We maintain ultra-high-voltage substations and want to keep people away from live equipment during routine oil sampling and valve work. We need a wheeled maintenance robot with an arm, built for our own sites.

1. **Number and cost:** 20 a year, at a works cost of about €60,000 each. A machining and sheet-metal shop builds them with two fitters. We won't pay for metal moulds or press tools.
2. **Size and mass:** at most 1400 mm long and 800 mm wide, to pass our gates and aisles. At most 300 kg, for the van's tail lift.
3. **Ground:** gravel, kerbs up to 100 mm and slopes up to 30°, with 100 kg carried on its deck besides its own equipment. 4 km/h on the level.
4. **Shift:** 8 hours on one charge at a mean draw of 450 W, on our 48 V standard.
5. **Valves:** they stand 0.4 to 1.2 m above the ground, up to 400 mm in front of the parked vehicle. Their handwheels face the vehicle, have three spokes and hubs of 16 or 42 mm, and need up to 8 N m.
6. **Samples:** two per trip, in 250 ml conical flasks to ISO 1773 with 34 mm necks, brought back upright.
7. **Tools:** tool flange to ISO 9409-1-50-4-M6. It carries 5 kg, gripping gear included, centred 50 mm beyond the flange.
8. **Weather:** outdoors all year. The compartment with battery and drives meets IP65; the rest stands rain.
9. **Stop:** when someone presses stop or power fails, the vehicle holds. A resting arm sinks no more than 50 mm at the tool, and nothing that it holds is dropped.
10. **Repair:** our own fitters must be able to open and repair every arm joint.

The designer's answer:

**Eight wheels inside 800 mm**

I size everything for 426 kg: an estimated 326 kg of robot and 100 kg of load. On four wheels that is 106 kg each, too much for a narrow bicycle-size tyre rated at 90 kg. Six wheels would carry it, but leave one wheel a side alone, and a linkage to balance that wheel would cross the hull where the battery goes. Eight wheels in four swinging pairs carry 53 kg each on average and need no link.

Four wheels in line within 1400 mm could be 350 mm across at most. At a 100 mm kerb such a wheel needs a push of 2.1 times its load (158/75 mm); a 470 mm wheel needs 1.4 times (192/135 mm). I take 470 mm and let the wheels overlap in two planes, 301 and 371 mm from the centreline. The 57 mm tyres then pass with 13 mm between them, and the width comes to 799 mm.

Eight hub motors would need eight controllers. The cost aim decides for one 1 kW servo a pair. Two straight drives back to back don't fit: the motors alone take 2 × 158 mm of the 347 mm inside the hull, before any gearbox. So right-angle 40:1 gearboxes turn the motors lengthwise. A shaft through each swing pivot drives an 18-tooth sun, two 31-tooth idlers and two 36-tooth axle gears, for 80:1 overall. A chain would stretch, and need adjusting inside a sealed case.

The 30° slope asks for 426 × 9.81 × 0.5 × 0.235 = 491 N m. If the two lower pairs carry nine tenths of it, each needs 221 N m. A pair gives 3.18 × 80 × 0.9 = 229 N m. At 4500 rpm the wheels turn at 56 rpm, which is 5 km/h.

Each pair swings on a 60 mm C45 trunnion in two tapered roller bearings. With a pair's whole load on its outer wheel at 3 g, 3.1 kN acts 0.2 m outside the outer bearing. That is 630 N m, or 33 MPa in the 60/34 mm section. Rubber-sleeved posts stop the swing at 41°; a 100 mm kerb under one wheel needs 20°. Carriers and covers are milled from 6061 to save mass. Their dowel holes are reamed through both together, so each pair stays a pair and is replaced as one.

**A dry steel hull**

The hull is 3 mm S235, laser-cut, folded and welded: one belly, two sides, and 8 mm doublers at the pivots. A strut ties each opposite pair of doublers together. Aluminium of the same thickness would save about 40 kg, but 6061 loses much of its strength beside the welds, just where the doublers sit. I drew it in steel and pay in mass.

The battery, 48 V × 100 Ah = 4800 Wh, lies low in the middle, with electrics on a shelf at each end. The deck closes on a foam strip. Leads to it have slack, so it lifts about 250 mm before anything is unplugged. Six flat bars from the robot's kit, screwed to the hull's nuts and the skirt's holes, four upright and two slanting, must prop it there, arm and all, before anyone reaches under; they aren't in the model yet.

**An arm that opens joint by joint**

A complete bought arm would go back to its maker for joint repairs, so I build the joints from bought reducers and frameless motors. The arm stands at the front, its axis 203 mm behind the bumper's face. In the middle of the deck it would reach only about 50 mm past the bumper at 1.2 m height.

The links are 425 and 392 mm. With the tool level at 1.2 m, the flange reaches 548 mm ahead of the vehicle; at 0.4 m it reaches about 700 mm.

At full stretch the 5 kg hangs 1.0 m from the shoulder, which is 49 N m. The arm's own weight adds about 61 N m by estimate. The size 25 strain-wave reducer allows 108 N m on average and 150 peak; the motor gives 1.4 × 101 = 141 N m before losses. So 110 N m is for short holds. The elbow carries about half of that, and the base as much on a 30° slope. The first wrist sees 49 N × 0.18 m = 9 N m plus its own parts, close to its 11 N m rating. The last one turns the valve's 8 N m. Planetary reducers with 5 arc-minutes of play would let shoulder and elbow stray 2 mm together, all that a tool pin may miss its hole by.

Three large and three small joints share one layout. Housings and elbow are sand-cast A356: three patterns serve 140 castings a year. Tubes and flanges are turned from 6061. The 120 caps a year are printed in nylon, since no mould is allowed. Eight radial screws under a rubber band hold each connection.

For a brake, a spring pushes a pin between the four teeth of a star on the rotor. It is small and needs no current to hold, but a joint can drop up to 90°/101 = 0.9° before it catches. The star slips at about 215 N m at a large joint, above any holding load, so a stop at speed doesn't break the reducer.

**Holding glass, turning wheels**

One gripper does both jobs. Two self-locking push rods swing jaws cut to the flask's neck. Nearly closed, 40 N at a rod with a 16 mm lever gives about 14 N at the jaw, 44.5 mm from its pivot. The flask hangs by its lip, so friction needn't carry it.

For valves the gripper picks up one of two three-pin tools. A permanent magnet holds the tool with 80 N against 7 N of weight, and lets go only on an electric pulse. Two 8 mm drive pins take the torque. Tools and flasks ride in stations on a folded stainless tray.

Joint power and data run through the hollow joints. The tool cable runs outside, with two loose turns on the deck and a retractile end. It is easy to replace and can snag, so arm paths that keep it clear must be worked out.

**Building it**

The hull is welded and coated first. Pivots bolt in from outside, geared motors drop in from above, then carriers and gears go on. Battery, struts, wired shelves and the dressed deck follow, then wheels, arm, gripper, tray, case and mast. A joint's board lies behind a cap with three screws.

**Against the brief**

- *Cost:* not costed; parts and hours must be summed against €60,000 before release. Four drives, two joint sizes, bought wheels, folded sheet and printed caps serve it.
- *Tooling:* met; no metal moulds or press tools.
- *Size:* length not assured: 1400 mm as drawn, with nothing to spare for weld tolerance and paint. The bumper posts must get shorter. The width is 799 mm over unloaded tyres; half a millimetre a side won't hold their bulge under load, so 800 mm is missed. The hull must get narrower, by what a loaded wheel shows in a test.
- *Mass:* missed, at an estimated 326 kg. The steel hull is the price. It must be welded from soft 5083 aluminium, which loses little strength beside the welds but yields at about half the steel's stress, and so be 1.4 times as thick: 326 − 40 + 8 for the thickness = 294 kg. The control case and its feet are aluminium, as steel would add 7 kg. Whether the hull is then strong and stiff enough has to be worked out, and the first robot weighed, as 6 kg is little on an estimate.
- *Slope and speed:* speed met, 5 km/h. Torque isn't shown even on firm ground: 221 of 229 N m rests on an estimated mass and a guessed nine tenths, without rolling drag. That share must be calculated, and the motors enlarged if they fall short. Rolling drag on loose gravel can take the lower pairs past 229 N m, toward their 338 N m peak; how long the motors stand that, and grip, are to be tested. With a tenth of the weight on the upper pairs, a hard stop downhill can tip the vehicle. The tilt sensor in the vehicle controller must limit speed and arm reach on slopes, to values still to be worked out.
- *Kerbs and gravel:* swing and the 155 mm ground clearance suffice; climbing is to be tested.
- *Deck load:* 1000 N over twelve M6 skirt screws is 83 N each. Deflection is to be tested, and free floor is scarce: the tool cable's loose turns lie in the 300 mm between arm and tray. A rack must be drawn, once the buyer names the load's size.
- *Shift:* met in mild weather. With a tenth kept in reserve, a new battery lasts 4800 × 0.9 / 450 = 9.6 h, or 8 h after losing a sixth with age. With 80 Ah it would be 7.7 h even when new, a miss. A full shift is to be tested, in frost too, where the pack may need a heater.
- *Valve reach and torque:* met, 548 mm at the worst height and 11 N m rated. The pins clear hubs of up to 18 and 46 mm. A wheel that faced up, 400 mm ahead, could stand only about 1.0 m high.
- *Samples:* met, two holders; spilling on rough ground is to be tested.
- *Tool flange:* met, with four M6 on a 50 mm circle, a 31.5 mm recess and a 6 mm dowel hole.
- *Tool load:* met within peak ratings, 110 of 150 N m; at full stretch the shoulder is slightly over its average rating. The arm controller must limit such holds, by a load cycle yet to be summed.
- *Weather:* IP65 of the hull, and rain on arm and gripper, are to be tested. The control case is fan-cooled through filters and only sheds rain.
- *Stop:* met for a resting arm: all joints dropping together lower the tool about 27 mm. Push rods and magnet keep their hold without power. The wheel motors have spring-applied brakes, which must each hold 221/80 = 2.8 N m; holding on the slope, and stops of the arm at speed, are to be tested.
- *Repair:* met, with limits. Boards and brake solenoids come out with hand tools; a brake's star sits behind a bonded encoder ring; bearings and reducers need a bench press, and a bonded motor is changed with its housing and shaft.

I haven't yet drawn the narrower hull of aluminium into the model that follows. It and the limits for slopes hold up the release, as do the bumper posts, deck props, load rack, arm paths and holding limits, cost and slope torque.

design.py (build123d, millimetres) builds the pieces and their assembly, and ends with product, the parts list, where each made piece names the folder of its shop programs. Part 1 of 5:

FILE: design.py
"""Eight-wheeled substation maintenance robot: four geared bogies, a six-axis arm, an oil-sampling gripper and tray."""
from collections import defaultdict, namedtuple
from math import acos, asin, atan2, cos, degrees, hypot, pi, radians, sin, sqrt, tan
from types import SimpleNamespace as Sizes

from build123d import *


# ================================================================ ways of stating sizes
# An outline is a list of corners (x, y); a third number rounds the corner, or chamfers it if negative.
# A turned piece's section is such an outline in (radius, z); a folded sheet's path is its middle line in (x, z).
UP, DOWN = (0, 0, 1), (0, 0, -1)
PITCH = {2.5: 0.45, 3: 0.5, 4: 0.7, 5: 0.8, 6: 1, 8: 1.25, 10: 1.5, 12: 1.75, 16: 2}
TAP_DRILL = {2.5: 2.05, 3: 2.5, 4: 3.3, 5: 4.2, 6: 5, 8: 6.8, 10: 8.5, 12: 10.2, 16: 14}
Drilling = namedtuple("Drilling", "at along d depth through thread thread_depth sink counterbore reamed")


def drilled(d, points, depth, along=DOWN, through=True, sink=0, counterbore=None, reamed=False):
    return [Drilling(Vector(p), Vector(along), d, depth, through, 0, 0, sink, counterbore, reamed) for p in points]


def tapped(m, points, depth, along=DOWN, through=False):
    run_out = 0 if through else 3 * PITCH[m]
    return [Drilling(Vector(p), Vector(along), TAP_DRILL[m], depth + run_out, through, m, depth, 0, None, False) for p in points]


# Blind self-clinching nuts: hole, barrel, collar, collar height, length behind the sheet, thread
BLIND_NUTS, NUT_SHANK = {3: (4.2, 3.9, 6.3, 2, 8.2, 6.6), 4: (5.4, 5.2, 7.9, 2.2, 9.8, 8.2), 5: (6.4, 6.1, 8.7, 2.2, 9.8, 8.2), 6: (8.7, 7.8, 11, 3, 12.9, 11.3)}, 1.4


def clinched(m, points, t, along=DOWN):
    return drilled(BLIND_NUTS[m][0], points, t, along)


def polar(r, angle, z=0):
    return (r * cos(radians(angle)), r * sin(radians(angle)), z)


def circle_of(r, count, z=0, start=0):
    return [polar(r, start + 360 * k / count, z) for k in range(count)]


def corners(x, y, z=0, about=(0, 0)):
    return [(about[0] + i * x, about[1] + j * y, z) for i in (-1, 1) for j in (-1, 1)]


def level(points, z):
    return [(p[0], p[1], z) for p in points]


# ================================================================ fits, on the radius
SEAT, SLIP, BOND, TIGHT = 0.005, 0.04, 0.03, 0.02  # k6 bearing seat, spigot, glue line, press fit
ROLLER_SEAT, PIN_OVERSIZE = 0.011, 0.025  # m6 seat of a roller bearing; on the diameter of a hardened pin
N7, K6 = 0.02, 0.01  # off the diameter of a bearing's bore in aluminium

# ================================================================ hull and deck
DECK_Z, DECK_L, DECK_W, DECK_SKIRT, PLATE = 445, 1290, 360, 23, 3
SHEET_PLAY = 0.5  # a side, between folded or welded pieces; the hull's walls spring this far as their screws close it
HULL_X, HULL_Y, HULL_TOP = DECK_L / 2 - PLATE - SHEET_PLAY, DECK_W / 2 - PLATE - SHEET_PLAY, 438
HULL_KNEE = 305
HULL_BOTTOM, HULL_FLOOR_X = 155, 550
INSIDE_Y, FLOOR_Z, UNDER_DECK = HULL_Y - PLATE, HULL_BOTTOM + PLATE, DECK_Z - PLATE
TYRE_R, TYRE_W, TREAD_PITCHES = 235, 57, 48  # ETRTO 57-355
RIM_R, BEAD_R, WELL_R, RIM_HALF = 186, 177.5, 154, 18
PIVOT_X, AXLE_X, OUTER_TRACK, TYRE_GAP = 290, 145, 371, 13  # the gap takes two rims' run-out and the sidewalls' flex in a skid turn
INNER_TRACK = OUTER_TRACK - TYRE_W - TYRE_GAP
STOP_RISE, STOP_R, STOP_L, STOP_COLLAR, STOP_CORE = 120, 30, 66, 8, 18
SKIRT_SCREWS, SKIRT_SCREW_Z = (-620, -555, -185, 185, 555, 620), 430
SKIRT_DRAINS, SKIRT_WASHER = (-308, 0, 308), (6.4, 18, 1.6)  # ISO 7093
BUMPER_X, BUMPER_Z, BUMPER_L, BUMPER_W, BUMPER_H, BUMPER_WALL, BUMPER_POST_Y = 675, 380, 440, 50, 25, 2, 110
BUMPER_POST_L = BUMPER_X + BUMPER_W / 2 - BUMPER_WALL - HULL_X  # it bears on the tube's far wall
BUMPER_HOLES = drilled(20.5, [(-BUMPER_W / 2, 0, s * BUMPER_POST_Y) for s in (-1, 1)], BUMPER_WALL, (1, 0, 0))
BUMPER_POST_SECTION = [(0, 0), (10, 0, -0.5), (10, BUMPER_POST_L, -0.5), (0, BUMPER_POST_L)]
BUMPER_POST_HOLES = tapped(8, [(0, 0, 0)], 16, UP)
# Two ribs behind each end wall lead the posts' load into the sides, so that the bolted bumper bends before the hull
RIB_T, WALL_RIB_W, WALL_RIB_RISE = 6, 30, 12
HANDLE_AT, HANDLE_TURN, HANDLE_SPAN, HANDLE_H, HANDLE_W = (564, 139), 17, 118, 34, 12
HANDLE_OUTLINE = [(-66, 0), (-52, 0), (-52, 12, 3), (-36, HANDLE_H - 7, 8), (36, HANDLE_H - 7, 8), (52, 12, 3), (52, 0), (66, 0),
                  (66, 15, 4), (40, HANDLE_H, 10), (-40, HANDLE_H, 10), (-66, 15, 4)]
HANDLE_HOLES = tapped(5, [(s * HANDLE_SPAN / 2, 0, HANDLE_W / 2) for s in (-1, 1)], 9, (0, 1, 0))
HANDLES = [Pos(i * HANDLE_AT[0], j * HANDLE_AT[1]) * Rot(0, 0, i * j * HANDLE_TURN) for i in (-1, 1) for j in (-1, 1)]
HANDLE_SCREWS = [tuple((at * Pos(s * HANDLE_SPAN / 2, 0)).position) for at in HANDLES for s in (-1, 1)]
STOP_BUTTON_AT, FRONT_CAMERA_AT, FEED_THROUGH_AT, REAR_BRACKET_X = (-606, -106), (-620, 0), (-299, -28), 545

# Battery, shelves and switchgear
BATTERY_L, BATTERY_W, BATTERY_H, BATTERY_TRAY_T, BATTERY_TRAY_H = 440, 310, 160, 2, 22
BATTERY_TRAY_L, BATTERY_TRAY_W = BATTERY_L + 9, BATTERY_W + 9
BATTERY_TOP = FLOOR_Z + BATTERY_TRAY_T + BATTERY_H
BAR_X, BAR_W, BAR_SCREW, BAR_Z, BATTERY_PAD = 220, 36, (224, 338), BATTERY_TOP + 3.2, (280, 15, 4)
SHELF_X, SHELF_L, SHELF_Z, SHELF_H = 487, 224, 285, 90
SHELF_SCREWS = {1: [(393, 363), (510, 363), (573, 307)], -1: [(-401, 307), (-530, 307)]}
SHELF_CABLE_HOLE, MOTOR_CABLE_D = (580, 52), 12
UNIT_EAR, UNIT_EAR_T = 7, 4
UNITS = {"Motor controller": (140, 76, 40), "Contactor": (60, 50, 62), "Main fuse": (50, 30, 34), "Fuse": (80, 30, 34), "Drive fuses": (60, 50, 34),
         "Precharge relay": (24, 30, 30), "Converter 24 V": (110, 42, 34), "Converter 12 V": (110, 42, 34),
         "Vehicle controller": (130, 76, 40), "Safety relay": (100, 24, 76), "Arm controller": (120, 160, 110), "Arm supply": (120, 60, 80)}
SHELF_UNITS = {1: [("Motor controller", 470, -117), ("Motor controller", 470, 117), ("Contactor", 425, -50), ("Drive fuses", 517, -50), ("Main fuse", 418, 0), ("Fuse", 514, 0),
                   ("Converter 24 V", 446, 52), ("Precharge relay", 542, 52)],
               -1: [("Motor controller", -470, -117), ("Motor controller", -470, 117), ("Vehicle controller", -470, -38), ("Safety relay", -470, 16), ("Converter 12 V", -470, 54)]}
ISOLATOR_AT, CHARGE_SOCKET_AT, PANEL_HOLE = (-18, 338), (26, 338), 22
ISOLATOR_L = 36
COMPUTER_SCREWS = [(-145, -98, 0), (-145, 98, 0), (-237, -127, 0), (-237, 127, 0)]


def ears(unit, x=0, y=0, z=0):
    return [(x + s * (UNITS[unit][0] / 2 + UNIT_EAR), y, z) for s in (-1, 1)]


def trough(half, height, t):
    """Path of a U, from its outside half width and outside height; a negative height hangs."""
    mid = t / 2 if height > 0 else -t / 2
    return [(t / 2 - half, height), (t / 2 - half, mid), (half - t / 2, mid), (half - t / 2, height)]


def hat(half, brim, height, t):
    return [(-brim, t / 2), (t / 2 - half, t / 2), (t / 2 - half, height - t / 2), (half - t / 2, height - t / 2), (half - t / 2, t / 2), (brim, t / 2)]


def flange_nuts(spots):
    return [h for s in (-1, 1) for h in clinched(6, [(s * SHELF_Y, y, z) for y, z in spots], PLATE, (-s, 0, 0))]


# Shelves and bars lie across the hull: their x is the vehicle's -y, their y its x.
SHELF_Y = INSIDE_Y - SHEET_PLAY
SHELF_PATH, BAR_PATH = trough(SHELF_Y, SHELF_H, PLATE), trough(SHELF_Y, 32, PLATE)
BAR_HOLES = flange_nuts([(BAR_SCREW[0] - BAR_X, BAR_SCREW[1] - BAR_Z)])
SHELF_WAYS = {end: drilled(MOTOR_CABLE_D + 4, [(s * SHELF_CABLE_HOLE[1], end * (SHELF_CABLE_HOLE[0] - SHELF_X), PLATE) for s in (-1, 1)], PLATE) for end in (-1, 1)}
SHELF_HOLES = {end: flange_nuts([(x - end * SHELF_X, z - SHELF_Z) for x, z in SHELF_SCREWS[end]])
               + clinched(4, [(-y, x - end * SHELF_X, PLATE) for unit in SHELF_UNITS[end] for x, y, _ in ears(*unit)], PLATE) for end in (-1, 1)}

# ================================================================ bogies; z runs outward along the pivot
# Pivot: z = 0 on the outside of the hull wall
PIVOT_R, PIVOT_L, PIVOT_FLANGE_R, PIVOT_FLANGE_T, PIVOT_BORE_R, DOUBLER_T = 55, 65, 73, 12, 42.5 - TIGHT, 8
PIVOT_SCREWS = circle_of(64, 6)
TRUNNION_R, TRUNNION_END, TAPER_W, TAPER_SEATS = 30, -60, 17, (-47, -15)
TRUNNION_RELIEF, TRUNNION_SEAT_R = (-46, -41.85, 28.5), TRUNNION_R + 0.015
TRUNNION_LIGHT_R, TRUNNION_STEP = TRUNNION_R + SEAT, -28  # the cone that the nut sets sits lighter
SEAL_LAND_R, SEAL_LEAD, PIVOT_SEAL_Z = 35, (2, 3.5), 4  # 30 degree lead-in to DIN 3760
LOCKNUT_T = 11
LOCKNUT_SECTION = [(TRUNNION_R, 0), (40, 0, -0.5), (40, 8), (35, LOCKNUT_T), (TRUNNION_R, LOCKNUT_T)]
LOCKNUT_HOLES = drilled(5, circle_of(35, 4), 5, UP, through=False)  # for a face spanner, DIN 3116
CARRIER_GAP = 22
GEARBOX_SCREWS = [polar(49, a) for a in (65, 115, 245, 295)]
TRUNNION_SCREWS = circle_of(41, 6, start=30)
PIVOT_SECTION = [(PIVOT_BORE_R, -PIVOT_L, -0.5), (PIVOT_R - 0.2, -PIVOT_L, -1), (PIVOT_R - 0.2, 0), (PIVOT_FLANGE_R, 0, -0.5), (PIVOT_FLANGE_R, PIVOT_FLANGE_T, -1),
                 (PIVOT_BORE_R, PIVOT_FLANGE_T, -1), (PIVOT_BORE_R, TAPER_SEATS[1]), (39, TAPER_SEATS[1]), (39, TAPER_SEATS[0] + TAPER_W), (PIVOT_BORE_R, TAPER_SEATS[0] + TAPER_W)]
PIVOT_HOLES = drilled(9, level(PIVOT_SCREWS, PIVOT_FLANGE_T), PIVOT_FLANGE_T) + tapped(6, level(GEARBOX_SCREWS, -PIVOT_L), 12, UP)
CARRIER_PILOT_R = 21
TRUNNION_SECTION = [(17, TRUNNION_END, -1), (TRUNNION_R, TRUNNION_END, -1.5), (TRUNNION_R, -45), (TRUNNION_LIGHT_R, -43), (TRUNNION_LIGHT_R, TRUNNION_STEP),
                    (TRUNNION_SEAT_R, TRUNNION_STEP + 1), (TRUNNION_SEAT_R, 2), (SEAL_LAND_R - SEAL_LEAD[0], 2), (SEAL_LAND_R, 2 + SEAL_LEAD[1]),
                    (SEAL_LAND_R, 14, 0.8), (49, 14, -0.5), (49, CARRIER_GAP, -0.5),
                    (CARRIER_PILOT_R - SLIP, CARRIER_GAP), (CARRIER_PILOT_R - SLIP, CARRIER_GAP + 4, -0.5), (17, CARRIER_GAP + 4, -0.5)]
TRUNNION_HOLES = tapped(8, level(TRUNNION_SCREWS, CARRIER_GAP), 8, through=True)
# Gear train: z = 0 on the carrier's back
MODULE, SUN_TEETH, IDLER_TEETH, AXLE_TEETH, BACKLASH, GEAR_W = 2.5, 18, 31, 36, 0.2, 20
IDLER_X = MODULE * (SUN_TEETH + IDLER_TEETH) / 2
CARRIER_Y = HULL_Y + CARRIER_GAP
CARRIER_R, CARRIER_T, CARRIER_FLOOR, GEAR_ROOM_R, COVER_T = 60, 41, 18, 49.5, 26
GEAR_Z = CARRIER_FLOOR + 1
SWING = degrees(acos((CARRIER_R + STOP_R) / STOP_RISE))
CARRIER_RIM, AXLE_BEARING_R, AXLE_BEARING_W = (CARRIER_R + GEAR_ROOM_R) / 2, 17.5, 14
COVER_SCREWS = corners(60, CARRIER_RIM) + corners(AXLE_X + 31.4, 44.85)
COVER_DOWELS, COVER_DOWEL_D, COVER_DOWEL_L, COVER_DOWEL_PLAY = corners(AXLE_X, CARRIER_RIM), 6, 28, 0.02
# The cover's pockets are this much deeper than each shaft's stack, which strays 0.2 at most; the sun's outer bearing floats in its bore
END_PLAY, SUN_FLOAT = 0.3, 0.02
# Round pockets: x, y, diameter, floor
CARRIER_POCKETS = ([(x, 0, 47 - N7, 6) for x in (-AXLE_X, 0, AXLE_X)] + [(s * AXLE_X, 0, 41, 4) for s in (-1, 1)] + [(0, 0, 2 * CARRIER_PILOT_R, 0)]
                   + [(s * IDLER_X, 0, 20 - 2 * TIGHT, 5) for s in (-1, 1)])
CARRIER_HOLES = tapped(4, level(COVER_SCREWS, CARRIER_T), 12) + drilled(9, level(TRUNNION_SCREWS, CARRIER_FLOOR), CARRIER_FLOOR, counterbore=(15, 10))
# The cover lies with its joint face up, at z = 0
COVER_POCKETS = ([(s * AXLE_X, 0, d, floor) for d, floor in ((62 - N7, -AXLE_BEARING_W - END_PLAY), (47, -COVER_T)) for s in (-1, 1)]
                 + [(0, 0, 47 + SUN_FLOAT, -12 - END_PLAY), (0, 0, 41, -14)] + [(s * IDLER_X, 0, 20.06, -9.5) for s in (-1, 1)])
COVER_HOLES = drilled(4.5, level(COVER_SCREWS, -COVER_T), COVER_T, UP, counterbore=(8, 6))
# Carrier and cover are screwed together over a round and a flatted mandrel in the axles' seats, and the dowel holes are drilled and reamed through the cover
# into the carrier. A second reamer opens the cover's holes to a slip fit, and the two stay a pair
CARRIER_DOWEL_HOLES = drilled(COVER_DOWEL_D - N7, level(COVER_DOWELS, CARRIER_T), COVER_DOWEL_L / 2, through=False, reamed=True)
COVER_DOWEL_HOLES = drilled(COVER_DOWEL_D + COVER_DOWEL_PLAY, level(COVER_DOWELS, -COVER_T), COVER_T, UP, reamed=True)
SEAT_POSITION = 0.04  # the seats of axles and idler pins are bored in each piece alone, within a zone of this diameter
KEY_W, KEY_H, KEY_SUNK, GEAR_KEY_L, HUB_KEY_L = 8, 7, 4, 18, 32  # DIN 6885 A
KEY_SEAT_W = KEY_W - 2 * TIGHT  # P9
SHAFT_R, AXLE_R, SUN_END_R, SUN_END = 12.5, 15, 12, -140
GEAR_SEAT_R, AXLE_COLLAR_R, KEYWAY_DEPTH = 20, 22, 3.3
GEAR_KEY_Z, SUN_KEY_Z = GEAR_Z + GEAR_W / 2, SUN_END + 22
# The seals' lands on axles and trunnions are induction-hardened to 52 HRC and ground; they and all that stands outside them are nickel-plated.
AXLE_LAND_R, AXLE_LAND, AXLE_LEAD, AXLE_SEAL_Z = 16, (CARRIER_T + AXLE_BEARING_W + 0.5, 65.5), 2.2, 58


def tip_r(teeth):
    return MODULE * (teeth + 2) / 2


SUN_SECTION = [(0, SUN_END), (SUN_END_R, SUN_END, -1), (SUN_END_R, 4), (SHAFT_R + SEAT, 5), (SHAFT_R + SEAT, CARRIER_FLOOR), (15.5, CARRIER_FLOOR), (15.5, GEAR_Z),
               (tip_r(SUN_TEETH), GEAR_Z), (tip_r(SUN_TEETH), GEAR_Z + GEAR_W), (15.5, GEAR_Z + GEAR_W), (15.5, CARRIER_T), (SHAFT_R + SEAT, CARRIER_T),
               (SHAFT_R + SEAT, CARRIER_T + 12, -1), (0, CARRIER_T + 12)]
IDLER_W, IDLER_BORE_R = GEAR_W - 0.2, 12.99  # 26 N6, for a drawn cup on an h6 pin
IDLER_SECTION = [(IDLER_BORE_R, 0, -0.5), (tip_r(IDLER_TEETH), 0), (tip_r(IDLER_TEETH), IDLER_W), (IDLER_BORE_R, IDLER_W, -0.5)]
# Ground to ground, the gear's fit holds 470 N m without its key. It drops on at 150 C, under the temper of its teeth, with 0.02 to spare.
GEAR_BORE_R = GEAR_SEAT_R - TIGHT
AXLE_GEAR_SECTION = [(GEAR_BORE_R, 0, -0.5), (tip_r(AXLE_TEETH), 0), (tip_r(AXLE_TEETH), GEAR_W), (GEAR_BORE_R, GEAR_W, -0.5)]
HUB_BOSS, HUB_FLANGE_T, HUB_PILOT, HUB_PILOT_R = 34, 12, 6, 28
WHEEL_BOLTS, WHEEL_BOSS = circle_of(50, 4), 12  # PCD 100, 4 x M12
HUB_LAND_EDGE = 0.3
HUB_WASHER_T = 8  # hardened to 36 HRC; it bridges the hub's bore at 450 MPa
HUB_WASHER_SECTION = [(5.25, 0, -0.3), (17, 0, -0.3), (17, HUB_WASHER_T, -1), (5.25, HUB_WASHER_T, -0.5)]
HUB_SECTION = [(SHAFT_R, -HUB_BOSS, -HUB_LAND_EDGE), (22, -HUB_BOSS, -1), (22, -HUB_FLANGE_T, 3), (62, -HUB_FLANGE_T, -1), (62, 0, -1), (HUB_PILOT_R - 0.05, 0),
               (HUB_PILOT_R - 0.05, HUB_PILOT, -1), (SHAFT_R, HUB_PILOT, -0.5)]
HUB_HOLES = tapped(12, WHEEL_BOLTS, HUB_FLANGE_T, through=True)
WHEEL_TURNS = {(-1, -1): 175, (-1, 1): 45, (1, -1): 85, (1, 1): 55}
STOP_POST_SECTION = [(0, 0), (STOP_R + 1, 0, -0.5), (STOP_R + 1, STOP_COLLAR, -1), (STOP_CORE, STOP_COLLAR), (STOP_CORE, STOP_L - 6, -1), (0, STOP_L - 6)]
STOP_POST_HOLES = tapped(12, [(0, 0, 0)], 22, UP)


def hub_seat(track):
    return track - CARRIER_Y - HUB_BOSS


def axle_end(track):
    return track - CARRIER_Y + HUB_PILOT - 1


def axle_section(track):
    """Steps down from the collar to both ends, so that no part passes over a seat of its own size."""
    inner, outer, land = SHAFT_R + ROLLER_SEAT, AXLE_BEARING_R + ROLLER_SEAT, AXLE_LAND
    return [(0, 6), (inner, 6, -1), (inner, CARRIER_FLOOR), (15.5, CARRIER_FLOOR), (15.5, GEAR_Z), (GEAR_SEAT_R, GEAR_Z, -0.4), (GEAR_SEAT_R, GEAR_Z + GEAR_W),
            (AXLE_COLLAR_R, GEAR_Z + GEAR_W), (AXLE_COLLAR_R, CARRIER_T), (outer, CARRIER_T), (outer, land[0], -0.5), (AXLE_LAND_R, land[0]), (AXLE_LAND_R, land[1]),
            (AXLE_R, land[1] + AXLE_LEAD), (AXLE_R, hub_seat(track), -HUB_LAND_EDGE), (SHAFT_R - 0.01, hub_seat(track)), (SHAFT_R - 0.01, axle_end(track), -1), (0, axle_end(track))]


def axle_keys(track):
    """Radius, place, length and angle of each key seat."""
    return [(GEAR_SEAT_R, GEAR_KEY_Z, GEAR_KEY_L, 0)] + [(SHAFT_R, hub_seat(track) + 19, HUB_KEY_L, angle) for angle in (0, 180)]


def axle_holes(track):
    return tapped(10, [(0, 0, axle_end(track))], 24)


# Hull plates stand with their y as the vehicle's z.
BELLY_PATH = [(PLATE / 2 - HULL_X, HULL_TOP), (PLATE / 2 - HULL_X, HULL_KNEE), (-HULL_FLOOR_X, HULL_BOTTOM + PLATE / 2)]
BELLY_PATH += [(-x, z) for x, z in reversed(BELLY_PATH)]
BELLY_HOLES = ([h for s in (-1, 1) for h in drilled(9, [(s * HULL_X, j * BUMPER_POST_Y, BUMPER_Z) for j in (-1, 1)], PLATE, (-s, 0, 0))]
               + drilled(PANEL_HOLE + 0.3, [(HULL_X, *ISOLATOR_AT), (HULL_X, *CHARGE_SOCKET_AT)], PLATE, (-1, 0, 0)))
SIDE_OUTLINE = [(-HULL_X, HULL_TOP), (-HULL_X, HULL_KNEE - 0.5, 6), (-HULL_FLOOR_X - 1, HULL_BOTTOM, 6), (HULL_FLOOR_X + 1, HULL_BOTTOM, 6), (HULL_X, HULL_KNEE - 0.5, 6), (HULL_X, HULL_TOP)]
SIDE_SCREWS = SHELF_SCREWS[1] + SHELF_SCREWS[-1] + [(s * BAR_SCREW[0], BAR_SCREW[1]) for s in (-1, 1)]
SIDE_NUTS = clinched(6, [(x, SKIRT_SCREW_Z, PLATE) for x in SKIRT_SCREWS], PLATE)
STRUT_L, STRUT_W, STRUT_H, STRUT_Z, STRUT_SCREWS = 2 * (SHELF_Y - DOUBLER_T), 60, 26, 302, [(-12, 16), (12, 16)]
STRUT_HOLES = [h for s in (-1, 1) for h in drilled(6.6, [(s * STRUT_L / 2, y, z) for y, z in STRUT_SCREWS], PLATE, (-s, 0, 0))]
DOUBLER_THREADS = (tapped(8, level(PIVOT_SCREWS, DOUBLER_T), DOUBLER_T, through=True)
                   + tapped(6, [(x, STRUT_Z + z - TYRE_R, DOUBLER_T) for x, z in STRUT_SCREWS], DOUBLER_T, through=True))

# ================================================================ arm
ARM_X, SHOULDER_Z, SHOULDER_Y, UPPER_ARM, FOREARM, FOREARM_Y, WRIST_Y, WRIST_2, WRIST_3 = -497, 162.5, 138, 425, 392.2, 7, 133.3, 99.7, 99.6
ARM_YAW, ARM_LEAN, FOREARM_RISE = -5, 5, 0
GEAR_RATIO, BAND_T, PORT_SCREWS, BOARD_T, BOARD_RISE = 100, 1.5, 8, 1.6, 20
# A port is a short socket that takes a spigot; eight radial countersunk screws hold it, under a rubber band.
LARGE_PORT = Sizes(name="Large", r=54, bore=48.5, core=46, depth=12, screw=4, screw_l=10, head=8.96)
ELBOW_PORT = Sizes(name="Elbow", r=47, bore=41.5, core=39, depth=12, screw=4, screw_l=10, head=8.96)
SMALL_PORT = Sizes(name="Small", r=36, bore=31.5, core=29.5, depth=9, screw=3, screw_l=8, head=6.72)
HEAD_SUNK, TIE_RISE = 0.25, 5.5
# Joint modules: z along the joint toward the cap, x along the side port. All inside sizes
LARGE = Sizes(name="Large", port=LARGE_PORT, r=58, out=63, reach=75, top=75, rim=45, slant=18, blend=6, room_r=54, sleeve_r=46.5, sleeve_z=-18,
              gear_r=55, gear_z=-33, gear_ring=22, gear_circle=circle_of(51, 12), gear_screw_l=30, out_r=43,
              out_screws=circle_of(38.5, 16, start=11.25), out_screw_l=20, wave_r=30.5, wave_w=10,
              stator_r=42.5, stator_l=27, rotor_r=26, rotor_l=18, web_z=0, web_top=10, bearing="6805", shaft_r=12.5, bearing_r=(37 - N7) / 2, bearing_w=7,
              shaft_bore_r=9, tube_r=8, star_r=26, ring_r=20, post_r=42, post_l=30, board_r=48, plug_r=34, lead_r=33, riser_x=50.5,
              lead_hole=14, wire_d=2.2, clip_r=11.45, clip_t=1.2, friction_r=16.5, spring_w=4, spring_t=0.4, spring_turns=4, spring_free=4,
              brake="Large brake", pin_r=2, pin_play=0.1, solenoid_r=44.5, spoke_angle=23, spoke_blend=6)
SMALL = Sizes(name="Small", port=SMALL_PORT, r=38, out=46.7, reach=53, top=55, rim=31, slant=19, blend=4, room_r=34.5, sleeve_r=29, sleeve_z=-10,
              gear_r=35, gear_z=-22.7, gear_ring=14.5, gear_circle=circle_of(32, 8), gear_screw_l=20, out_r=25.5,
              out_screws=circle_of(22, 8), out_screw_l=16, wave_r=17.5, wave_w=7,
              stator_r=25, stator_l=16, rotor_r=15, rotor_l=11, web_z=-1, web_top=7, bearing="6802", shaft_r=7.5, bearing_r=(24 - K6) / 2, bearing_w=5,
              shaft_bore_r=5.5, tube_r=5, star_r=15, ring_r=12, post_r=26, post_l=15, board_r=31.5, plug_r=22, lead_r=19.5, riser_x=32,
              lead_hole=10, wire_d=1.5, clip_r=6.7, clip_t=1, friction_r=10, spring_w=2.5, spring_t=0.2, spring_turns=5, spring_free=3.5,
              brake="Brake", pin_r=1.5, pin_play=0.05, solenoid_r=25, spoke_angle=23, spoke_blend=2)
POST_ANGLES, BRAKE_ANGLE, LEAD_ANGLE = (60, 180, 300), 130, 220
# The output encoder's track sits on the reducer's inner ring and its reader on the outer ring; gear and motor lie between it and the motor's encoder
OUTPUT_RING_T, OUTPUT_RING_W, READER_GAP, READER_EAR_T, READER_W = 4, 2.5, 0.4, 0.5, 14
# The hardened star slips between two bronze faces when the pin stops it at speed. A nested wave spring presses them: 370 N and 2.1 N m in a large joint,
# 117 N and 0.4 N m in a small one. That is 215 and 41 N m at the joint, and 0.2 mm of wear or tolerance changes it by 13 and 20%
CLUTCH_GAP, FRICTION_WASHER_T, CLIP_PLAY, SPRING_PRESS, SPRING_WAVES = 2.5, 1, 0.1, 0.3, 3
# The pin must stop the star itself, so this is light and springy: a ring with four spokes, of hardened strip. At full speed it carries 0.1 J in a large joint.
# Star and pin take that up elastically at 1.3 kN, 1090 MPa in the spoke and 530 MPa in the pin, which runs in a dowelled guide; a small star carries 0.012 J
STAR_T, STAR_TEETH, STAR_DEPTH, STAR_TIP_ANGLE, STAR_GAP, BRAKE_STROKE = 1.5, 4, 3.5, 6, 0.8, 4
GUIDE_L, GUIDE_W, GUIDE_H, GUIDE_PLAY, GUIDE_SCREWS, GUIDE_DOWELS = 10, 32, 10, 0.03, circle_of(12, 2, start=90), circle_of(6, 2, start=90)
GUIDE_DOWEL_D, GUIDE_DOWEL_SUNK = 4, 6
# The front rotor bearing floats in the output flange, on a nested wave spring that preloads both and keeps the rear one on its shoulder: 217 N in a large joint,
# 86 N in a small one. The wave generator's thrust is 120 and 40 N at peak torque, and 172 and 59 N while the brake slips
FLOAT, PRELOAD_GAP, PRELOAD_W = 0.015, 1.8, 2.2
LARGE.preload, SMALL.preload = Sizes(t=0.4, turns=3, waves=4, free=3.2), Sizes(t=0.25, turns=4, waves=3, free=3)
# The wave generator sits 0.016 tight, in retaining compound, and swells 0.005. At its loosest the fit alone holds 16 or 7 N m; it is pressed on cold with 3 or 2.2 kN,
# with the shaft's far end on an anvil, so that no bearing carries this
WAVE_FIT = 0.008
TUBE_WALL, TUBE_HUB, TUBE_MOUTH, BUSH_L = 0.5, 4, 1.2, 4  # the mouth is rounded for the wires
SOLENOID_L, SOLENOID_W, SOLENOID_H, SOLENOID_EAR = 15, 11, 10, 8.5
STAR_RISE = (SOLENOID_H - STAR_T) / 2
GUIDE_AT = Rot(0, 0, BRAKE_ANGLE) * Pos(LARGE.star_r + STAR_GAP + GUIDE_L / 2, 0, LARGE.web_top)
GUIDE_HOLES = drilled(3.4, level(GUIDE_SCREWS, GUIDE_H), GUIDE_H) + drilled(GUIDE_DOWEL_D - K6, level(GUIDE_DOWELS, GUIDE_H), GUIDE_H, reamed=True)
GUIDE_BORE = drilled(2 * LARGE.pin_r + GUIDE_PLAY, [(GUIDE_L / 2, 0, SOLENOID_H / 2)], GUIDE_L, (-1, 0, 0), reamed=True)
CAP_WALL, CAP_GRIP, CAP_GASKET_T, CAP_GASKET_W, CAP_GAP = 2.5, 5.4, 2, 3.2, 1.35  # the gasket is squeezed by a third
# Keyed board sockets with their plugs in: series, poles, pitch, and length, width and height. A bus plug passes the cable tube, a motor's the hole in the web
Socket = namedtuple("Socket", "series poles pitch length width height")
SOCKETS = {"Large bus socket": Socket("Amass XT30UPB, 15 A, 30 A peak", 2, 5, 10.2, 5.2, 17.5),
           "Large motor socket": Socket("Amass MR30PB, 15 A, 30 A peak", 3, 3.5, 12, 5.2, 17.5),
           "Small bus socket": Socket("Nano-Fit 2.5, 8 A", 2, 2.5, 5.9, 3.9, 15.6),
           "Small motor socket": Socket("Nano-Fit 2.5, 8 A", 3, 2.5, 8.4, 3.9, 15.6),
           "Brake socket": Socket("JST PH", 2, 2, 5.9, 4.5, 7.5),
           "Data socket": Socket("Micro-Latch 2.0", 2, 2, 6, 3.7, 7.5),
           "Thermistor socket": Socket("PicoBlade 1.25", 2, 1.25, 4.3, 3.2, 5.7)}
DATA_INSET, OUTLET_ANGLE, THERMISTOR_ANGLE, THERMISTOR_INSET, POWER_PIN_HOLE = 10, 42, 238, 5, 1.8


def radial(port, r, z, frame=Location()):
    """Places on a port's screw ring, each with its z pointing outward."""
    return [frame * Rot(0, 0, 360 * (k + 0.5) / PORT_SCREWS) * Pos(r, 0, z) * Rot(0, 90, 0) for k in range(PORT_SCREWS)]


def z_of(at):
    return at.z_axis.direction


def port_holes(port, frame):
    """frame lies on the port's face, with z pointing out of it."""
    return [h for at in radial(port, port.r - BAND_T, -port.depth / 2, frame)
            for h in drilled(port.screw + 0.2, [at.position], port.r - BAND_T - port.bore + 0.2, -z_of(at), sink=port.head + 2 * HEAD_SUNK)]


def spigot_holes(port, z, wall=None):
    return [h for at in radial(port, port.bore - SLIP, z) for h in tapped(port.screw, [at.position], wall or 2 * port.screw + 0.5, -z_of(at), bool(wall))]


def port_mouth(port, z):
    """Section of a turned port whose face is at z, from its outside round to its shoulder."""
    return [(port.r, z - port.depth), (port.r - BAND_T, z - port.depth), (port.r - BAND_T, z), (port.bore, z, -0.5), (port.bore, z - port.depth)]


for j in (LARGE, SMALL):
    j.mouth, j.stator_z, j.board_z = 1 - j.out, j.web_z - 2, j.web_top + BOARD_RISE
    j.flange_z, j.star_z, j.post_top = -j.out - j.port.depth, j.web_top + STAR_RISE, j.board_z + BOARD_T + j.post_l
    j.rotor_z, j.tube_top, j.board_flat = j.stator_z - (j.stator_l + j.rotor_l) / 2, j.board_z + BOARD_T + 3, j.riser_x - 3.5
    j.hub_z, j.preload_z, j.track_z = j.flange_z - TUBE_HUB, -j.out - j.bearing_w - PRELOAD_GAP, 3.5 - j.out
    j.tube_z, j.float_r = j.hub_z + TUBE_MOUTH + 0.3, round(j.bearing_r, 1) + FLOAT
    # The reader lies under the two screws beside the port; its flat lead takes the bolt hole between them.
    j.reader_way, j.gear_screws = j.gear_circle[0], j.gear_circle[1:]
    j.reader_screws = [j.gear_screws[0], j.gear_screws[-1]]
    j.port_frame = Pos(j.reach, 0, 0) * Rot(0, 90, 0)
    j.rim_plane = Plane(Pos(0, 0, j.rim) * Rot(0, -j.slant, 0))
    j.solenoid = Rot(0, 0, BRAKE_ANGLE) * Pos(j.solenoid_r, 0, j.web_top)
    j.posts = [polar(j.post_r, a) for a in POST_ANGLES]
    j.bores = [(j.gear_r, j.gear_z), (j.stator_r, j.stator_z), (j.stator_r - 2, j.web_z), (j.bearing_r, j.web_z + j.bearing_w), (j.bearing_r - 1.5, j.web_top)]
    j.gear_holes = (tapped(j.port.screw, level(j.gear_screws, j.gear_z), j.gear_screw_l - j.gear_ring + 1.2, UP)
                    + drilled(j.port.screw + 0.5, level([j.reader_way], j.gear_z), j.sleeve_z + 7 - j.gear_z, UP))
    j.web_holes = (tapped(3, level(j.posts, j.web_top), 6) + drilled(j.lead_hole, [polar(j.lead_r, LEAD_ANGLE, j.web_top)], j.web_top - j.stator_z)
                   + tapped(3, [(j.solenoid * Pos(0, s * SOLENOID_EAR)).position for s in (-1, 1)], 4.8))
    j.flange_section = [(j.tube_r - TUBE_WALL, j.hub_z, TUBE_MOUTH), (j.tube_r + 3, j.hub_z, -0.5), (j.tube_r + 3, j.flange_z), (j.port.bore - SLIP, j.flange_z, -0.6),
                        (j.port.bore - SLIP, 3 - j.out, -0.3), (j.out_r, 3 - j.out, -0.4), (j.out_r, -j.out), (j.float_r, -j.out, -0.4), (j.float_r, j.preload_z),
                        (j.tube_r + BOND, j.preload_z, -0.3), (j.tube_r + BOND, j.tube_z), (j.tube_r - TUBE_WALL, j.tube_z)]
    j.flange_holes = drilled(j.port.screw + 0.4, level(j.out_screws, j.flange_z), j.port.depth, UP)
    j.flange_threads = spigot_holes(j.port, -j.out - j.port.depth / 2)
    j.wave_seat, j.rotor_seat, j.star_seat, j.ring_seat = j.shaft_r + 1, j.shaft_r + 1.2, j.shaft_r - 0.5, j.shaft_r - 1
    j.ring_z, j.clip_z = j.board_z - 7, j.star_z + STAR_T + FRICTION_WASHER_T + CLUTCH_GAP
    j.clip_groove = (j.clip_z - CLIP_PLAY, j.clip_z + j.clip_t, j.clip_r)  # DIN 471
    j.collar_z, j.collar_r, j.step_z = j.web_z + j.bearing_w, j.shaft_r + SEAT - TIGHT, j.star_z - 0.5
    j.collar_section = [(j.collar_r, j.collar_z, -0.3), (j.shaft_r + 1.4, j.collar_z), (j.shaft_r + 1.4, j.web_top + 0.5), (j.friction_r, j.web_top + 0.5),
                        (j.friction_r, j.star_z, -0.2), (j.collar_r, j.star_z, -0.2)]
    j.shaft_section = [(j.shaft_bore_r, -j.out - j.bearing_w), (j.shaft_r + SEAT, -j.out - j.bearing_w, -0.4), (j.shaft_r + SEAT, -j.out), (j.wave_seat + WAVE_FIT, -j.out, -0.3),
                       (j.wave_seat + WAVE_FIT, 1 + j.wave_w - j.out), (j.shaft_r + 2.2, 1 + j.wave_w - j.out), (j.shaft_r + 2.2, j.rotor_z), (j.rotor_seat, j.rotor_z),
                       (j.rotor_seat, j.web_z, -0.3), (j.shaft_r + SEAT, j.web_z), (j.shaft_r + SEAT, j.step_z), (j.star_seat - SLIP, j.step_z), (j.star_seat - SLIP, j.ring_z),
                       (j.ring_seat, j.ring_z), (j.ring_seat, j.ring_z + 4.5), (j.shaft_bore_r, j.ring_z + 4.5)]
LARGE.web_holes += (tapped(3, [(GUIDE_AT * Pos(p)).position for p in GUIDE_SCREWS], LARGE.web_top - LARGE.web_z, through=True)
                    + drilled(GUIDE_DOWEL_D, [(GUIDE_AT * Pos(p)).position for p in GUIDE_DOWELS], LARGE.web_top - LARGE.web_z, reamed=True))

FOOT_R, FOOT_H, FOOT_BORE_R, FOOT_SEAT, FOOT_POCKET, FOOT_CABLE_Z = 74.5, SHOULDER_Z - LARGE.out, 45, 12, 20, 16
FOOT_BOLTS, FOOT_DOWELS = circle_of(66, 4, start=45), circle_of(60, 2)  # PCD 132, 4 x M8
FOOT_SECTION = [(FOOT_BORE_R, 0, -0.5), (FOOT_R, 0, -0.5), (FOOT_R, 24, 6), (LARGE_PORT.r, 62, 30), *port_mouth(LARGE_PORT, FOOT_H), (FOOT_BORE_R, FOOT_H - LARGE_PORT.depth)]
FOOT_HOLES = drilled(8.5, FOOT_BOLTS, FOOT_SEAT, UP) + drilled(8, FOOT_DOWELS, 10, UP, through=False, reamed=True)
FOOT_SIDE_HOLES = port_holes(LARGE_PORT, Pos(0, 0, FOOT_H)) + drilled(14, [(0, -FOOT_R, FOOT_CABLE_Z)], FOOT_R - FOOT_BORE_R + 1, (0, 1, 0))
ELBOW_UP, ELBOW_OUT, ELBOW_BEND, ELBOW_WALL = SHOULDER_Y - LARGE.out - FOREARM_Y, 81, 55, 5
ELBOW_PORTS = [(LARGE_PORT, Pos(0, 0, ELBOW_UP)), (ELBOW_PORT, Pos(ELBOW_OUT, 0, 0) * Rot(0, 90, 0))]
UPPER_TUBE_L, UPPER_TUBE_R, UPPER_BORE_R = UPPER_ARM - 2 * LARGE.reach, 43, 40
FORE_TUBE_L, FORE_TUBE_R, FORE_BORE_R = FOREARM - ELBOW_OUT - SMALL.reach, 35.5, 27.5
FLARE_LAND, FLARE_L, FLARE_BLEND = 4, 18, 20


def spigot(port, bore_r, z, way):
    """Section of a spigot that stands on a shoulder at z and points along way, from its bore round to that shoulder."""
    return [(bore_r, z + way * (port.depth - 0.3)), (port.bore - SLIP, z + way * (port.depth - 0.3), -0.6), (port.bore - SLIP, z), (port.r, z)]


def flare(port, tube_r, z, way):
    return [(port.r, z + way * FLARE_LAND), (tube_r, z + way * FLARE_L, FLARE_BLEND)]


UPPER_WAIST = flare(LARGE_PORT, UPPER_TUBE_R, 0, 1) + flare(LARGE_PORT, UPPER_TUBE_R, UPPER_TUBE_L, -1)[::-1]
UPPER_TUBE_SECTION = spigot(LARGE_PORT, UPPER_BORE_R, 0, -1) + UPPER_WAIST + spigot(LARGE_PORT, UPPER_BORE_R, UPPER_TUBE_L, 1)[::-1]
UPPER_TUBE_HOLES = [h for z in (-LARGE_PORT.depth / 2, UPPER_TUBE_L + LARGE_PORT.depth / 2) for h in spigot_holes(LARGE_PORT, z, LARGE_PORT.bore - UPPER_BORE_R + 0.2)]
FORE_TUBE_SECTION = (spigot(ELBOW_PORT, FORE_BORE_R, 0, -1) + flare(ELBOW_PORT, FORE_TUBE_R, 0, 1) + [(FORE_TUBE_R, FORE_TUBE_L)]
                     + spigot(SMALL_PORT, FORE_BORE_R, FORE_TUBE_L, 1)[-2::-1])
FORE_TUBE_HOLES = spigot_holes(ELBOW_PORT, -ELBOW_PORT.depth / 2) + spigot_holes(SMALL_PORT, FORE_TUBE_L + SMALL_PORT.depth / 2, SMALL_PORT.bore - FORE_BORE_R + 0.2)
SPACER_L, SPACER_BORE_R = WRIST_Y - FOREARM_Y - SMALL.out - SMALL.reach, 26
SPACER_SECTION = spigot(SMALL_PORT, SPACER_BORE_R, 0, -1) + port_mouth(SMALL_PORT, SPACER_L) + [(SPACER_BORE_R, SPACER_L - SMALL_PORT.depth)]
SPACER_HOLES = spigot_holes(SMALL_PORT, -SMALL_PORT.depth / 2, SMALL_PORT.bore - SPACER_BORE_R + 0.2) + port_holes(SMALL_PORT, Pos(0, 0, SPACER_L))
# Tool flange to ISO 9409-1-50-4-M6
TOOL_L, TOOL_RECESS_R, TOOL_ROOM_R, TOOL_SOCKET_Z = WRIST_3 - SMALL.out, 15.75, 28, 26
TOOL_SCREWS, TOOL_DOWEL = circle_of(25, 4, start=45), (25, 0, 0)
TOOL_FLOOR, TOOL_RECESS, TOOL_SEAM, TOOL_CONVERTER = 18, 6, (36, 37.1, 37), (25.4, 25.4, 10.2)
TOOL_SKIN = [(31.5, 0, -0.5), (31.5, 6.5), (37.5, 6.5, -1.5), (37.5, TOOL_L - SMALL_PORT.depth, -1.2), *port_mouth(SMALL_PORT, TOOL_L)[1:3]]
TOOL_SECTION = [(0, TOOL_RECESS), (TOOL_RECESS_R, TOOL_RECESS), (TOOL_RECESS_R, 0, -0.5), *TOOL_SKIN, *port_mouth(SMALL_PORT, TOOL_L)[3:],
                (TOOL_ROOM_R, TOOL_L - SMALL_PORT.depth), (TOOL_ROOM_R, TOOL_FLOOR), (0, TOOL_FLOOR)]
TOOL_HOLES = tapped(6, TOOL_SCREWS, 11.5, UP) + drilled(6, [TOOL_DOWEL], 8, UP, through=False, reamed=True)
TOOL_SIDE_HOLES = port_holes(SMALL_PORT, Pos(0, 0, TOOL_L)) + tapped(8, [(0, 37.5, TOOL_SOCKET_Z)], 10, (0, -1, 0), True)

# ================================================================ gripper; z = 0 on the tool flange
GRIP_X, GRIP_Y, GRIP_H, GRIP_ROOF, GRIP_PILOT = 42, 30, 90, 10, 4
GRIP_WINDOW = [(-30, -66, 8), (30, -66, 8), (30, -GRIP_ROOF, 8), (-30, -GRIP_ROOF, 8)]

LINK_T, CLEVIS_W, CLEVIS_X, CLEVIS_DEPTH = 8, 8.4, 27, 17
JAW_PIVOT, ROD_TOP, ROD_EYE, ROD_STROKE, JAW_DROOP = (35, -83), (61, 28), (62, -78), 30, 20
ROD_L = hypot(ROD_EYE[0] - ROD_TOP[0], ROD_EYE[1] - ROD_TOP[1])
MAGNET_R, MAGNET_H, MAGNET_SUNK, ACCESS_D = 12.5, 20, 17, 11
# Two long drive pins in close sockets take a valve tool's torque and its tilt; the magnet only keeps it on, with 80 N against 7 of weight. The wrist's 11 N m
# on one pin of the tool alone tilt it with 23 or 36 N m: 2.1 kN at a drive pin's tip, 720 MPa in it and 130 MPa on the aluminium
DRIVE_PIN_Y, DRIVE_PIN_D, DRIVE_PIN_L, DRIVE_PIN_REACH = 19, 8, 36, 15
DRIVE_PIN_OUT = MAGNET_H - MAGNET_SUNK + DRIVE_PIN_REACH
BOX_X, BOX_TOP, BOX_BOTTOM, BOX_D, BOX_FLOOR = 36, -1, -80, 30, 8
BOX_SCREWS = [(s * 31, z) for s in (-1, 1) for z in (-6, -74)]
BRACKET_SCREW_Z, BRACKET_W = (-7, -19), 6
GRIP_HOLES = (drilled(6.6, TOOL_SCREWS, GRIP_ROOF + 1) + drilled(6, [TOOL_DOWEL], 7, through=False, reamed=True)
              + drilled(ACCESS_D, level(TOOL_SCREWS, -GRIP_H), 25, UP) + drilled(4.5, [(0, 0, MAGNET_SUNK - GRIP_H), (10, 0, MAGNET_SUNK - GRIP_H)], 8, UP)
              + drilled(DRIVE_PIN_D, [(0, s * DRIVE_PIN_Y, -GRIP_H) for s in (-1, 1)], DRIVE_PIN_L - DRIVE_PIN_OUT, UP, through=False, reamed=True)
              + drilled(6, [(s * JAW_PIVOT[0], -GRIP_Y, JAW_PIVOT[1]) for s in (-1, 1)], 2 * GRIP_Y, (0, 1, 0), reamed=True)
              + [h for s in (-1, 1) for h in tapped(3, [(x, s * GRIP_Y, z) for x, z in BOX_SCREWS], 7, (0, -s, 0))])
GRIP_SIDE_HOLES = [h for s in (-1, 1) for h in tapped(3, [(s * GRIP_X, 0, z) for z in BRACKET_SCREW_Z], 7, (-s, 0, 0))]
BOX_OUTLINE = [(-BOX_X, BOX_BOTTOM, 3), (BOX_X, BOX_BOTTOM, 3), (BOX_X, BOX_TOP, 3), (-BOX_X, BOX_TOP, 3)]
BOX_ROOM = [(-26, BOX_BOTTOM + 4, 6), (26, BOX_BOTTOM + 4, 6), (26, BOX_TOP - 8, 6), (-26, BOX_TOP - 8, 6)]
ROD_LEADS = [(-20, -24), (20, -24)]
WRIST_CAMERA_Y, WRIST_CAMERA_EAR, WRIST_CAMERA_H = -46, 19, 20
BOX_HOLES = drilled(3.4, [(x, y, 0) for x, y in BOX_SCREWS], BOX_D, UP) + tapped(3, [(s * WRIST_CAMERA_EAR, WRIST_CAMERA_Y, BOX_D - BOX_FLOOR) for s in (-1, 1)], 4.8, UP)
BOX_LENS_HOLE = drilled(15, [(0, BOX_BOTTOM, BOX_D - BOX_FLOOR - WRIST_CAMERA_H / 2)], 4, (0, 1, 0))
DRIVER, DRIVER_LEG, DRIVER_SCREWS = (44, 26, 12), 18, circle_of(19, 2)
DRIVER_THREADS = tapped(3, DRIVER_SCREWS, 9, UP)
BRACKET_OUTLINE = [(GRIP_X, -26), (GRIP_X + BRACKET_W, -26, 2), (GRIP_X + BRACKET_W, ROD_TOP[1] - 5, 3), (ROD_TOP[0] + 5, ROD_TOP[1] - 5, 4.9),
                   (ROD_TOP[0] + 5, ROD_TOP[1] + 5, 4.9), (GRIP_X, ROD_TOP[1] + 5, 4)]
BRACKET_HOLES = drilled(4, [(*ROD_TOP, LINK_T)], LINK_T, reamed=True) + drilled(3.4, [(GRIP_X + BRACKET_W, z, LINK_T / 2) for z in BRACKET_SCREW_Z], BRACKET_W, (-1, 0, 0))
# The swing arm lies along its own x, with the pivot at its origin.
SWING_ARM_L, SWING_ARM_HALF, JAW_L, JAW_W, JAW_T, NECK_R = 52, 5.5, 15, 30, 17, 17
ARM_EYE = tuple(Vector(ROD_EYE[0] - JAW_PIVOT[0], ROD_EYE[1] - JAW_PIVOT[1]).rotate(Axis.Z, JAW_DROOP))[:2]
JAW_SCREWS, NECK_Y = (4, 11), JAW_PIVOT[0] - SWING_ARM_HALF + 1
JAW_PAD_T, JAW_PAD_ANGLE = 1.5, 40
SWING_ARM_OUTLINE = [(-SWING_ARM_HALF, -SWING_ARM_HALF, 5.4), (SWING_ARM_L, -SWING_ARM_HALF), (SWING_ARM_L, SWING_ARM_HALF, 1), (ARM_EYE[0] + 7, SWING_ARM_HALF, 3),
                     (ARM_EYE[0] + 5, ARM_EYE[1] + 5, 4.5), (ARM_EYE[0] - 4, ARM_EYE[1] + 5, 4.5), (ARM_EYE[0] - 12, SWING_ARM_HALF, 5), (-SWING_ARM_HALF, SWING_ARM_HALF, 5.4)]
SWING_ARM_HOLES = (drilled(6.1, [(0, 0, LINK_T)], LINK_T) + drilled(4, [(*ARM_EYE, LINK_T)], LINK_T, reamed=True)
                   + drilled(3.4, [(SWING_ARM_L - x, SWING_ARM_HALF, LINK_T / 2) for x in JAW_SCREWS], 2 * SWING_ARM_HALF, (0, -1, 0)))
JAW_HOLES = tapped(3, [(0, 0, z) for z in JAW_SCREWS], 6.5, (0, 1, 0))
SPIRAL_Y, SPIRAL_R, SPIRAL_PITCH, SPIRAL_TURNS = 115, 24, 8.5, 9.25  # the tool cable's retractile end, behind the gripper

# ================================================================ tray
TRAY_X, TRAY_L, TRAY_Y, TRAY_BRIM, TRAY_H, TRAY_T = 38, 276, 114, 139, 62, 2
TRAY_PLATE_X, TRAY_PLATE_L, TRAY_PLATE_W, TRAY_PLATE_T = 30, 306, 294, 5
TRAY_TOP = DECK_Z + TRAY_PLATE_T + TRAY_H
TRAY_PATH = hat(TRAY_Y, TRAY_BRIM, TRAY_H, TRAY_T)
TRAY_SCREWS = [(TRAY_X + x, s * 129, 0) for x in (-104, 0, 104) for s in (-1, 1)]
HOLDERS, STATIONS = [(114, -56), (114, 56)], [(-45, -58), (-45, 58)]
FLASK_R, FLASK_H = 42.5, 145  # ISO 1773, 250 ml: 83 to 87 across
HOLDER_R, HOLDER_BORE_R, HOLDER_H, HOLDER_FLOOR, HOLDER_SCREWS = 47, FLASK_R + 2, 48, 3, circle_of(51, 4, start=45)
HOLDER_SECTION = [(12.5, 0), (55, 0, -0.5), (55, HOLDER_FLOOR, -0.5), (HOLDER_R, HOLDER_FLOOR), (HOLDER_R, HOLDER_H, -0.4), (HOLDER_BORE_R, HOLDER_H, -1.5),
                  (HOLDER_BORE_R, HOLDER_FLOOR), (12.5, HOLDER_FLOOR)]
HOLDER_HOLES = drilled(3.4, HOLDER_SCREWS, HOLDER_FLOOR, UP)
STATION_L, STATION_W, STATION_T, STATION_H, STATION_SCREWS = 84, 74, 4, 12, circle_of(35, 2) + circle_of(32, 2, start=90)
STATION_MAGNET = (0, 0, 15.2, STATION_H - 5)
VALVE_HUB_R, VALVE_HUB_H, VALVE_PLATE_L, VALVE_PLATE_W, VALVE_PLATE_T = 19, 22, 82, 56, 14
SMALL_TOOL_R, END_SLOT_L, END_SLOT_W, END_SLOT_DEPTH = 21, 10, 10, 4
# The pins reach past a stem nut into the spokes, round a hub of 18 or 46; each hole that takes a pin catches it from 2 mm aside
PIN_REACH, STATION_HOLE, PIN_LEAD = 25, 6.5, 1.5
SMALL_TOOL = Sizes(name="Small valve tool", station="Tool station", boss_r=27, pins=circle_of(12, 3, start=90), pin_l=40, mouth=STATION_H)
LARGE_TOOL = Sizes(name="Large valve tool", station="Large tool station", boss_r=19.5, pins=circle_of(26, 3), pin_l=60, mouth=STATION_T)
VALVE_TOOLS = list(zip(STATIONS, (SMALL_TOOL, LARGE_TOOL)))


def station_holes(tool):
    return drilled(4.5, level(STATION_SCREWS, STATION_T), STATION_T) + drilled(STATION_HOLE, level(tool.pins, tool.mouth), tool.mouth, sink=STATION_HOLE + 2 * PIN_LEAD)


SMALL_TOOL_SECTION = [(0, 0), (SMALL_TOOL_R, 0, -0.5), (SMALL_TOOL_R, VALVE_HUB_H, -0.5), (0, VALVE_HUB_H)]
SMALL_TOOL_HOLES = drilled(6, SMALL_TOOL.pins, SMALL_TOOL.pin_l - PIN_REACH + 1, UP, through=False, reamed=True)
# The sockets for the gripper's drive pins open to the side, and so drain.
# The large tool is picked up with its short side toward the camera, which then sees past it to the nearest pin
DRIVE_SOCKET_D, DRIVE_SOCKET_DEPTH = DRIVE_PIN_D + 0.1, DRIVE_PIN_REACH + 1
SMALL_TOOL_SOCKETS = [(x, y, DRIVE_SOCKET_D, VALVE_HUB_H - DRIVE_SOCKET_DEPTH) for x, y, _ in circle_of(DRIVE_PIN_Y, 2)]
LARGE_TOOL_SOCKETS = [(x, y, DRIVE_SOCKET_D, VALVE_HUB_H + VALVE_PLATE_T - DRIVE_SOCKET_DEPTH) for x, y, _ in circle_of(DRIVE_PIN_Y, 2, start=90)]
LARGE_TOOL_PIN_HOLES = drilled(6, level(LARGE_TOOL.pins, VALVE_HUB_H + VALVE_PLATE_T), VALVE_PLATE_T, reamed=True)
# The tray lies across the deck: its x is the vehicle's -y, its y the vehicle's x.
TRAY_HOLES = (drilled(5.5, [(-y, x - TRAY_X, TRAY_T) for x, y, _ in TRAY_SCREWS], TRAY_T)
              + drilled(9, [(-y - v, x + u - TRAY_X, TRAY_H) for (x, y), tool in VALVE_TOOLS for u, v, _ in tool.pins], TRAY_T))
TRAY_NUTS = [h for m, spots, screws in ((3, HOLDERS, HOLDER_SCREWS), (4, STATIONS, STATION_SCREWS))
             for h in clinched(m, [(-y - v, x + u - TRAY_X, TRAY_H) for x, y in spots for u, v, _ in screws], TRAY_T)]

# ================================================================ control case; origin in the middle of its lower front edge
CASE_X, CASE_Z, CASE_L, CASE_W, CASE_H, CASE_T = 213, 552, 190, 400, 284, 2
CASE_INSIDE_W = CASE_W - 2 * CASE_T
CASE_PATH = [(CASE_L, CASE_H - CASE_T / 2), (CASE_T / 2, CASE_H - CASE_T / 2), (CASE_T / 2, CASE_T / 2), (CASE_L, CASE_T / 2)]
CASE_SIDE_OUTLINE = [(0, 0, 2 * CASE_T), (CASE_L, 0), (CASE_L, CASE_H), (0, CASE_H, 2 * CASE_T)]
GRILLE_AT, GRILLE, GRILLE_T, GRILLE_OPEN, GRILLE_SLATS, FAN_SCREWS = (75, 209), 140, 10, (108, 104), 9, corners(52.5, 52.5)  # 120 mm fan
GRILLE_SCREWS, FILTER_R, FILTER_T, CASE_DRAINS = corners(63, 63), 62, 4, [(176, s * 180, CASE_T) for s in (-1, 1)]
HATCH_AT, HATCH_L, HATCH_H, FRAME_T = (88, 52), 116, 72, 6  # thick enough for M4 threads in aluminium
HATCH_SCREWS = corners(66, 32) + [(0, -42, 0), (0, 42, 0)]
HATCH_HOLES = tapped(4, level(HATCH_SCREWS, FRAME_T), FRAME_T, through=True)
GASKET_T, DOOR_D, DOOR_SPACER, FRAME_W = 4, 16.8, 18, 22  # the lip squeezes the gasket by a fifth
DOOR_SLEEVE_D, DOOR_SLEEVE_WALL = 8, 1.5
DOOR_SCREWS = corners(CASE_W / 2 - 16, CASE_H / 2 - 16)
FRAME_HOLES = tapped(4, level(DOOR_SCREWS, FRAME_T), FRAME_T, through=True)
DOOR_HOLES = drilled(4.5, DOOR_SCREWS, CASE_T)
CASE_HANDLE_X, CASE_HANDLE_SPAN, CASE_HANDLE_H, PEGS = 100, 116, 50, [(0, s * 178, 262) for s in (-1, 1)]
PEG_SECTION = [(0, 0), (5, 0), (5, 8), (10, 8, -1), (10, 13, -1.5), (0, 13)]
PEG_HOLES = tapped(4, [(0, 0, 0)], 7.5, UP)
NAME_PLATE_AT, NAME_PLATE = (-160, 194), (50, 84, 1)
CASE_UNITS = [("Arm controller", 93, 28), ("Arm supply", 93, 163)]
GLANDS = {3: 12, 5: 12, 8: 16, 10: 16}  # cable: thread
CASE_GLANDS = {"arm": (100, -90, 10), "power": (100, -122, 8), "antenna": (72, -90, 3), "network": (130, -90, 5), "stop": (150, -112, 3)}
STAND_X, STAND_HALF, STAND_W, STAND_SOLE, STAND_TOP = 324, 100, 274, 96, 45
STAND_H = CASE_Z - DECK_Z
STAND_PATH = [(STAND_TOP, STAND_H - PLATE / 2), (PLATE / 2, STAND_H - PLATE / 2), (PLATE / 2, PLATE / 2), (STAND_SOLE, PLATE / 2)]
STAND_TOP_SCREW, STAND_SOLE_SCREW, STAND_SCREW_Y, STAND_WAY_Z = 34, 66, 122, 45
STAND_HOLES = drilled(6.6, [(STAND_SOLE_SCREW, s * STAND_SCREW_Y, PLATE) for s in (-1, 1)], PLATE) + drilled(50, [(0, s * 60, STAND_WAY_Z) for s in (-1, 1)], PLATE, (1, 0, 0))
STAND_NUTS = clinched(6, [(STAND_TOP_SCREW, s * STAND_SCREW_Y, STAND_H) for s in (-1, 1)], PLATE)
STAND_RELIEF = drilled(10, [(ears(*CASE_UNITS[0])[0][0] + CASE_X - STAND_X + STAND_HALF, CASE_UNITS[0][2], STAND_H)], PLATE)  # room for a nut of the case
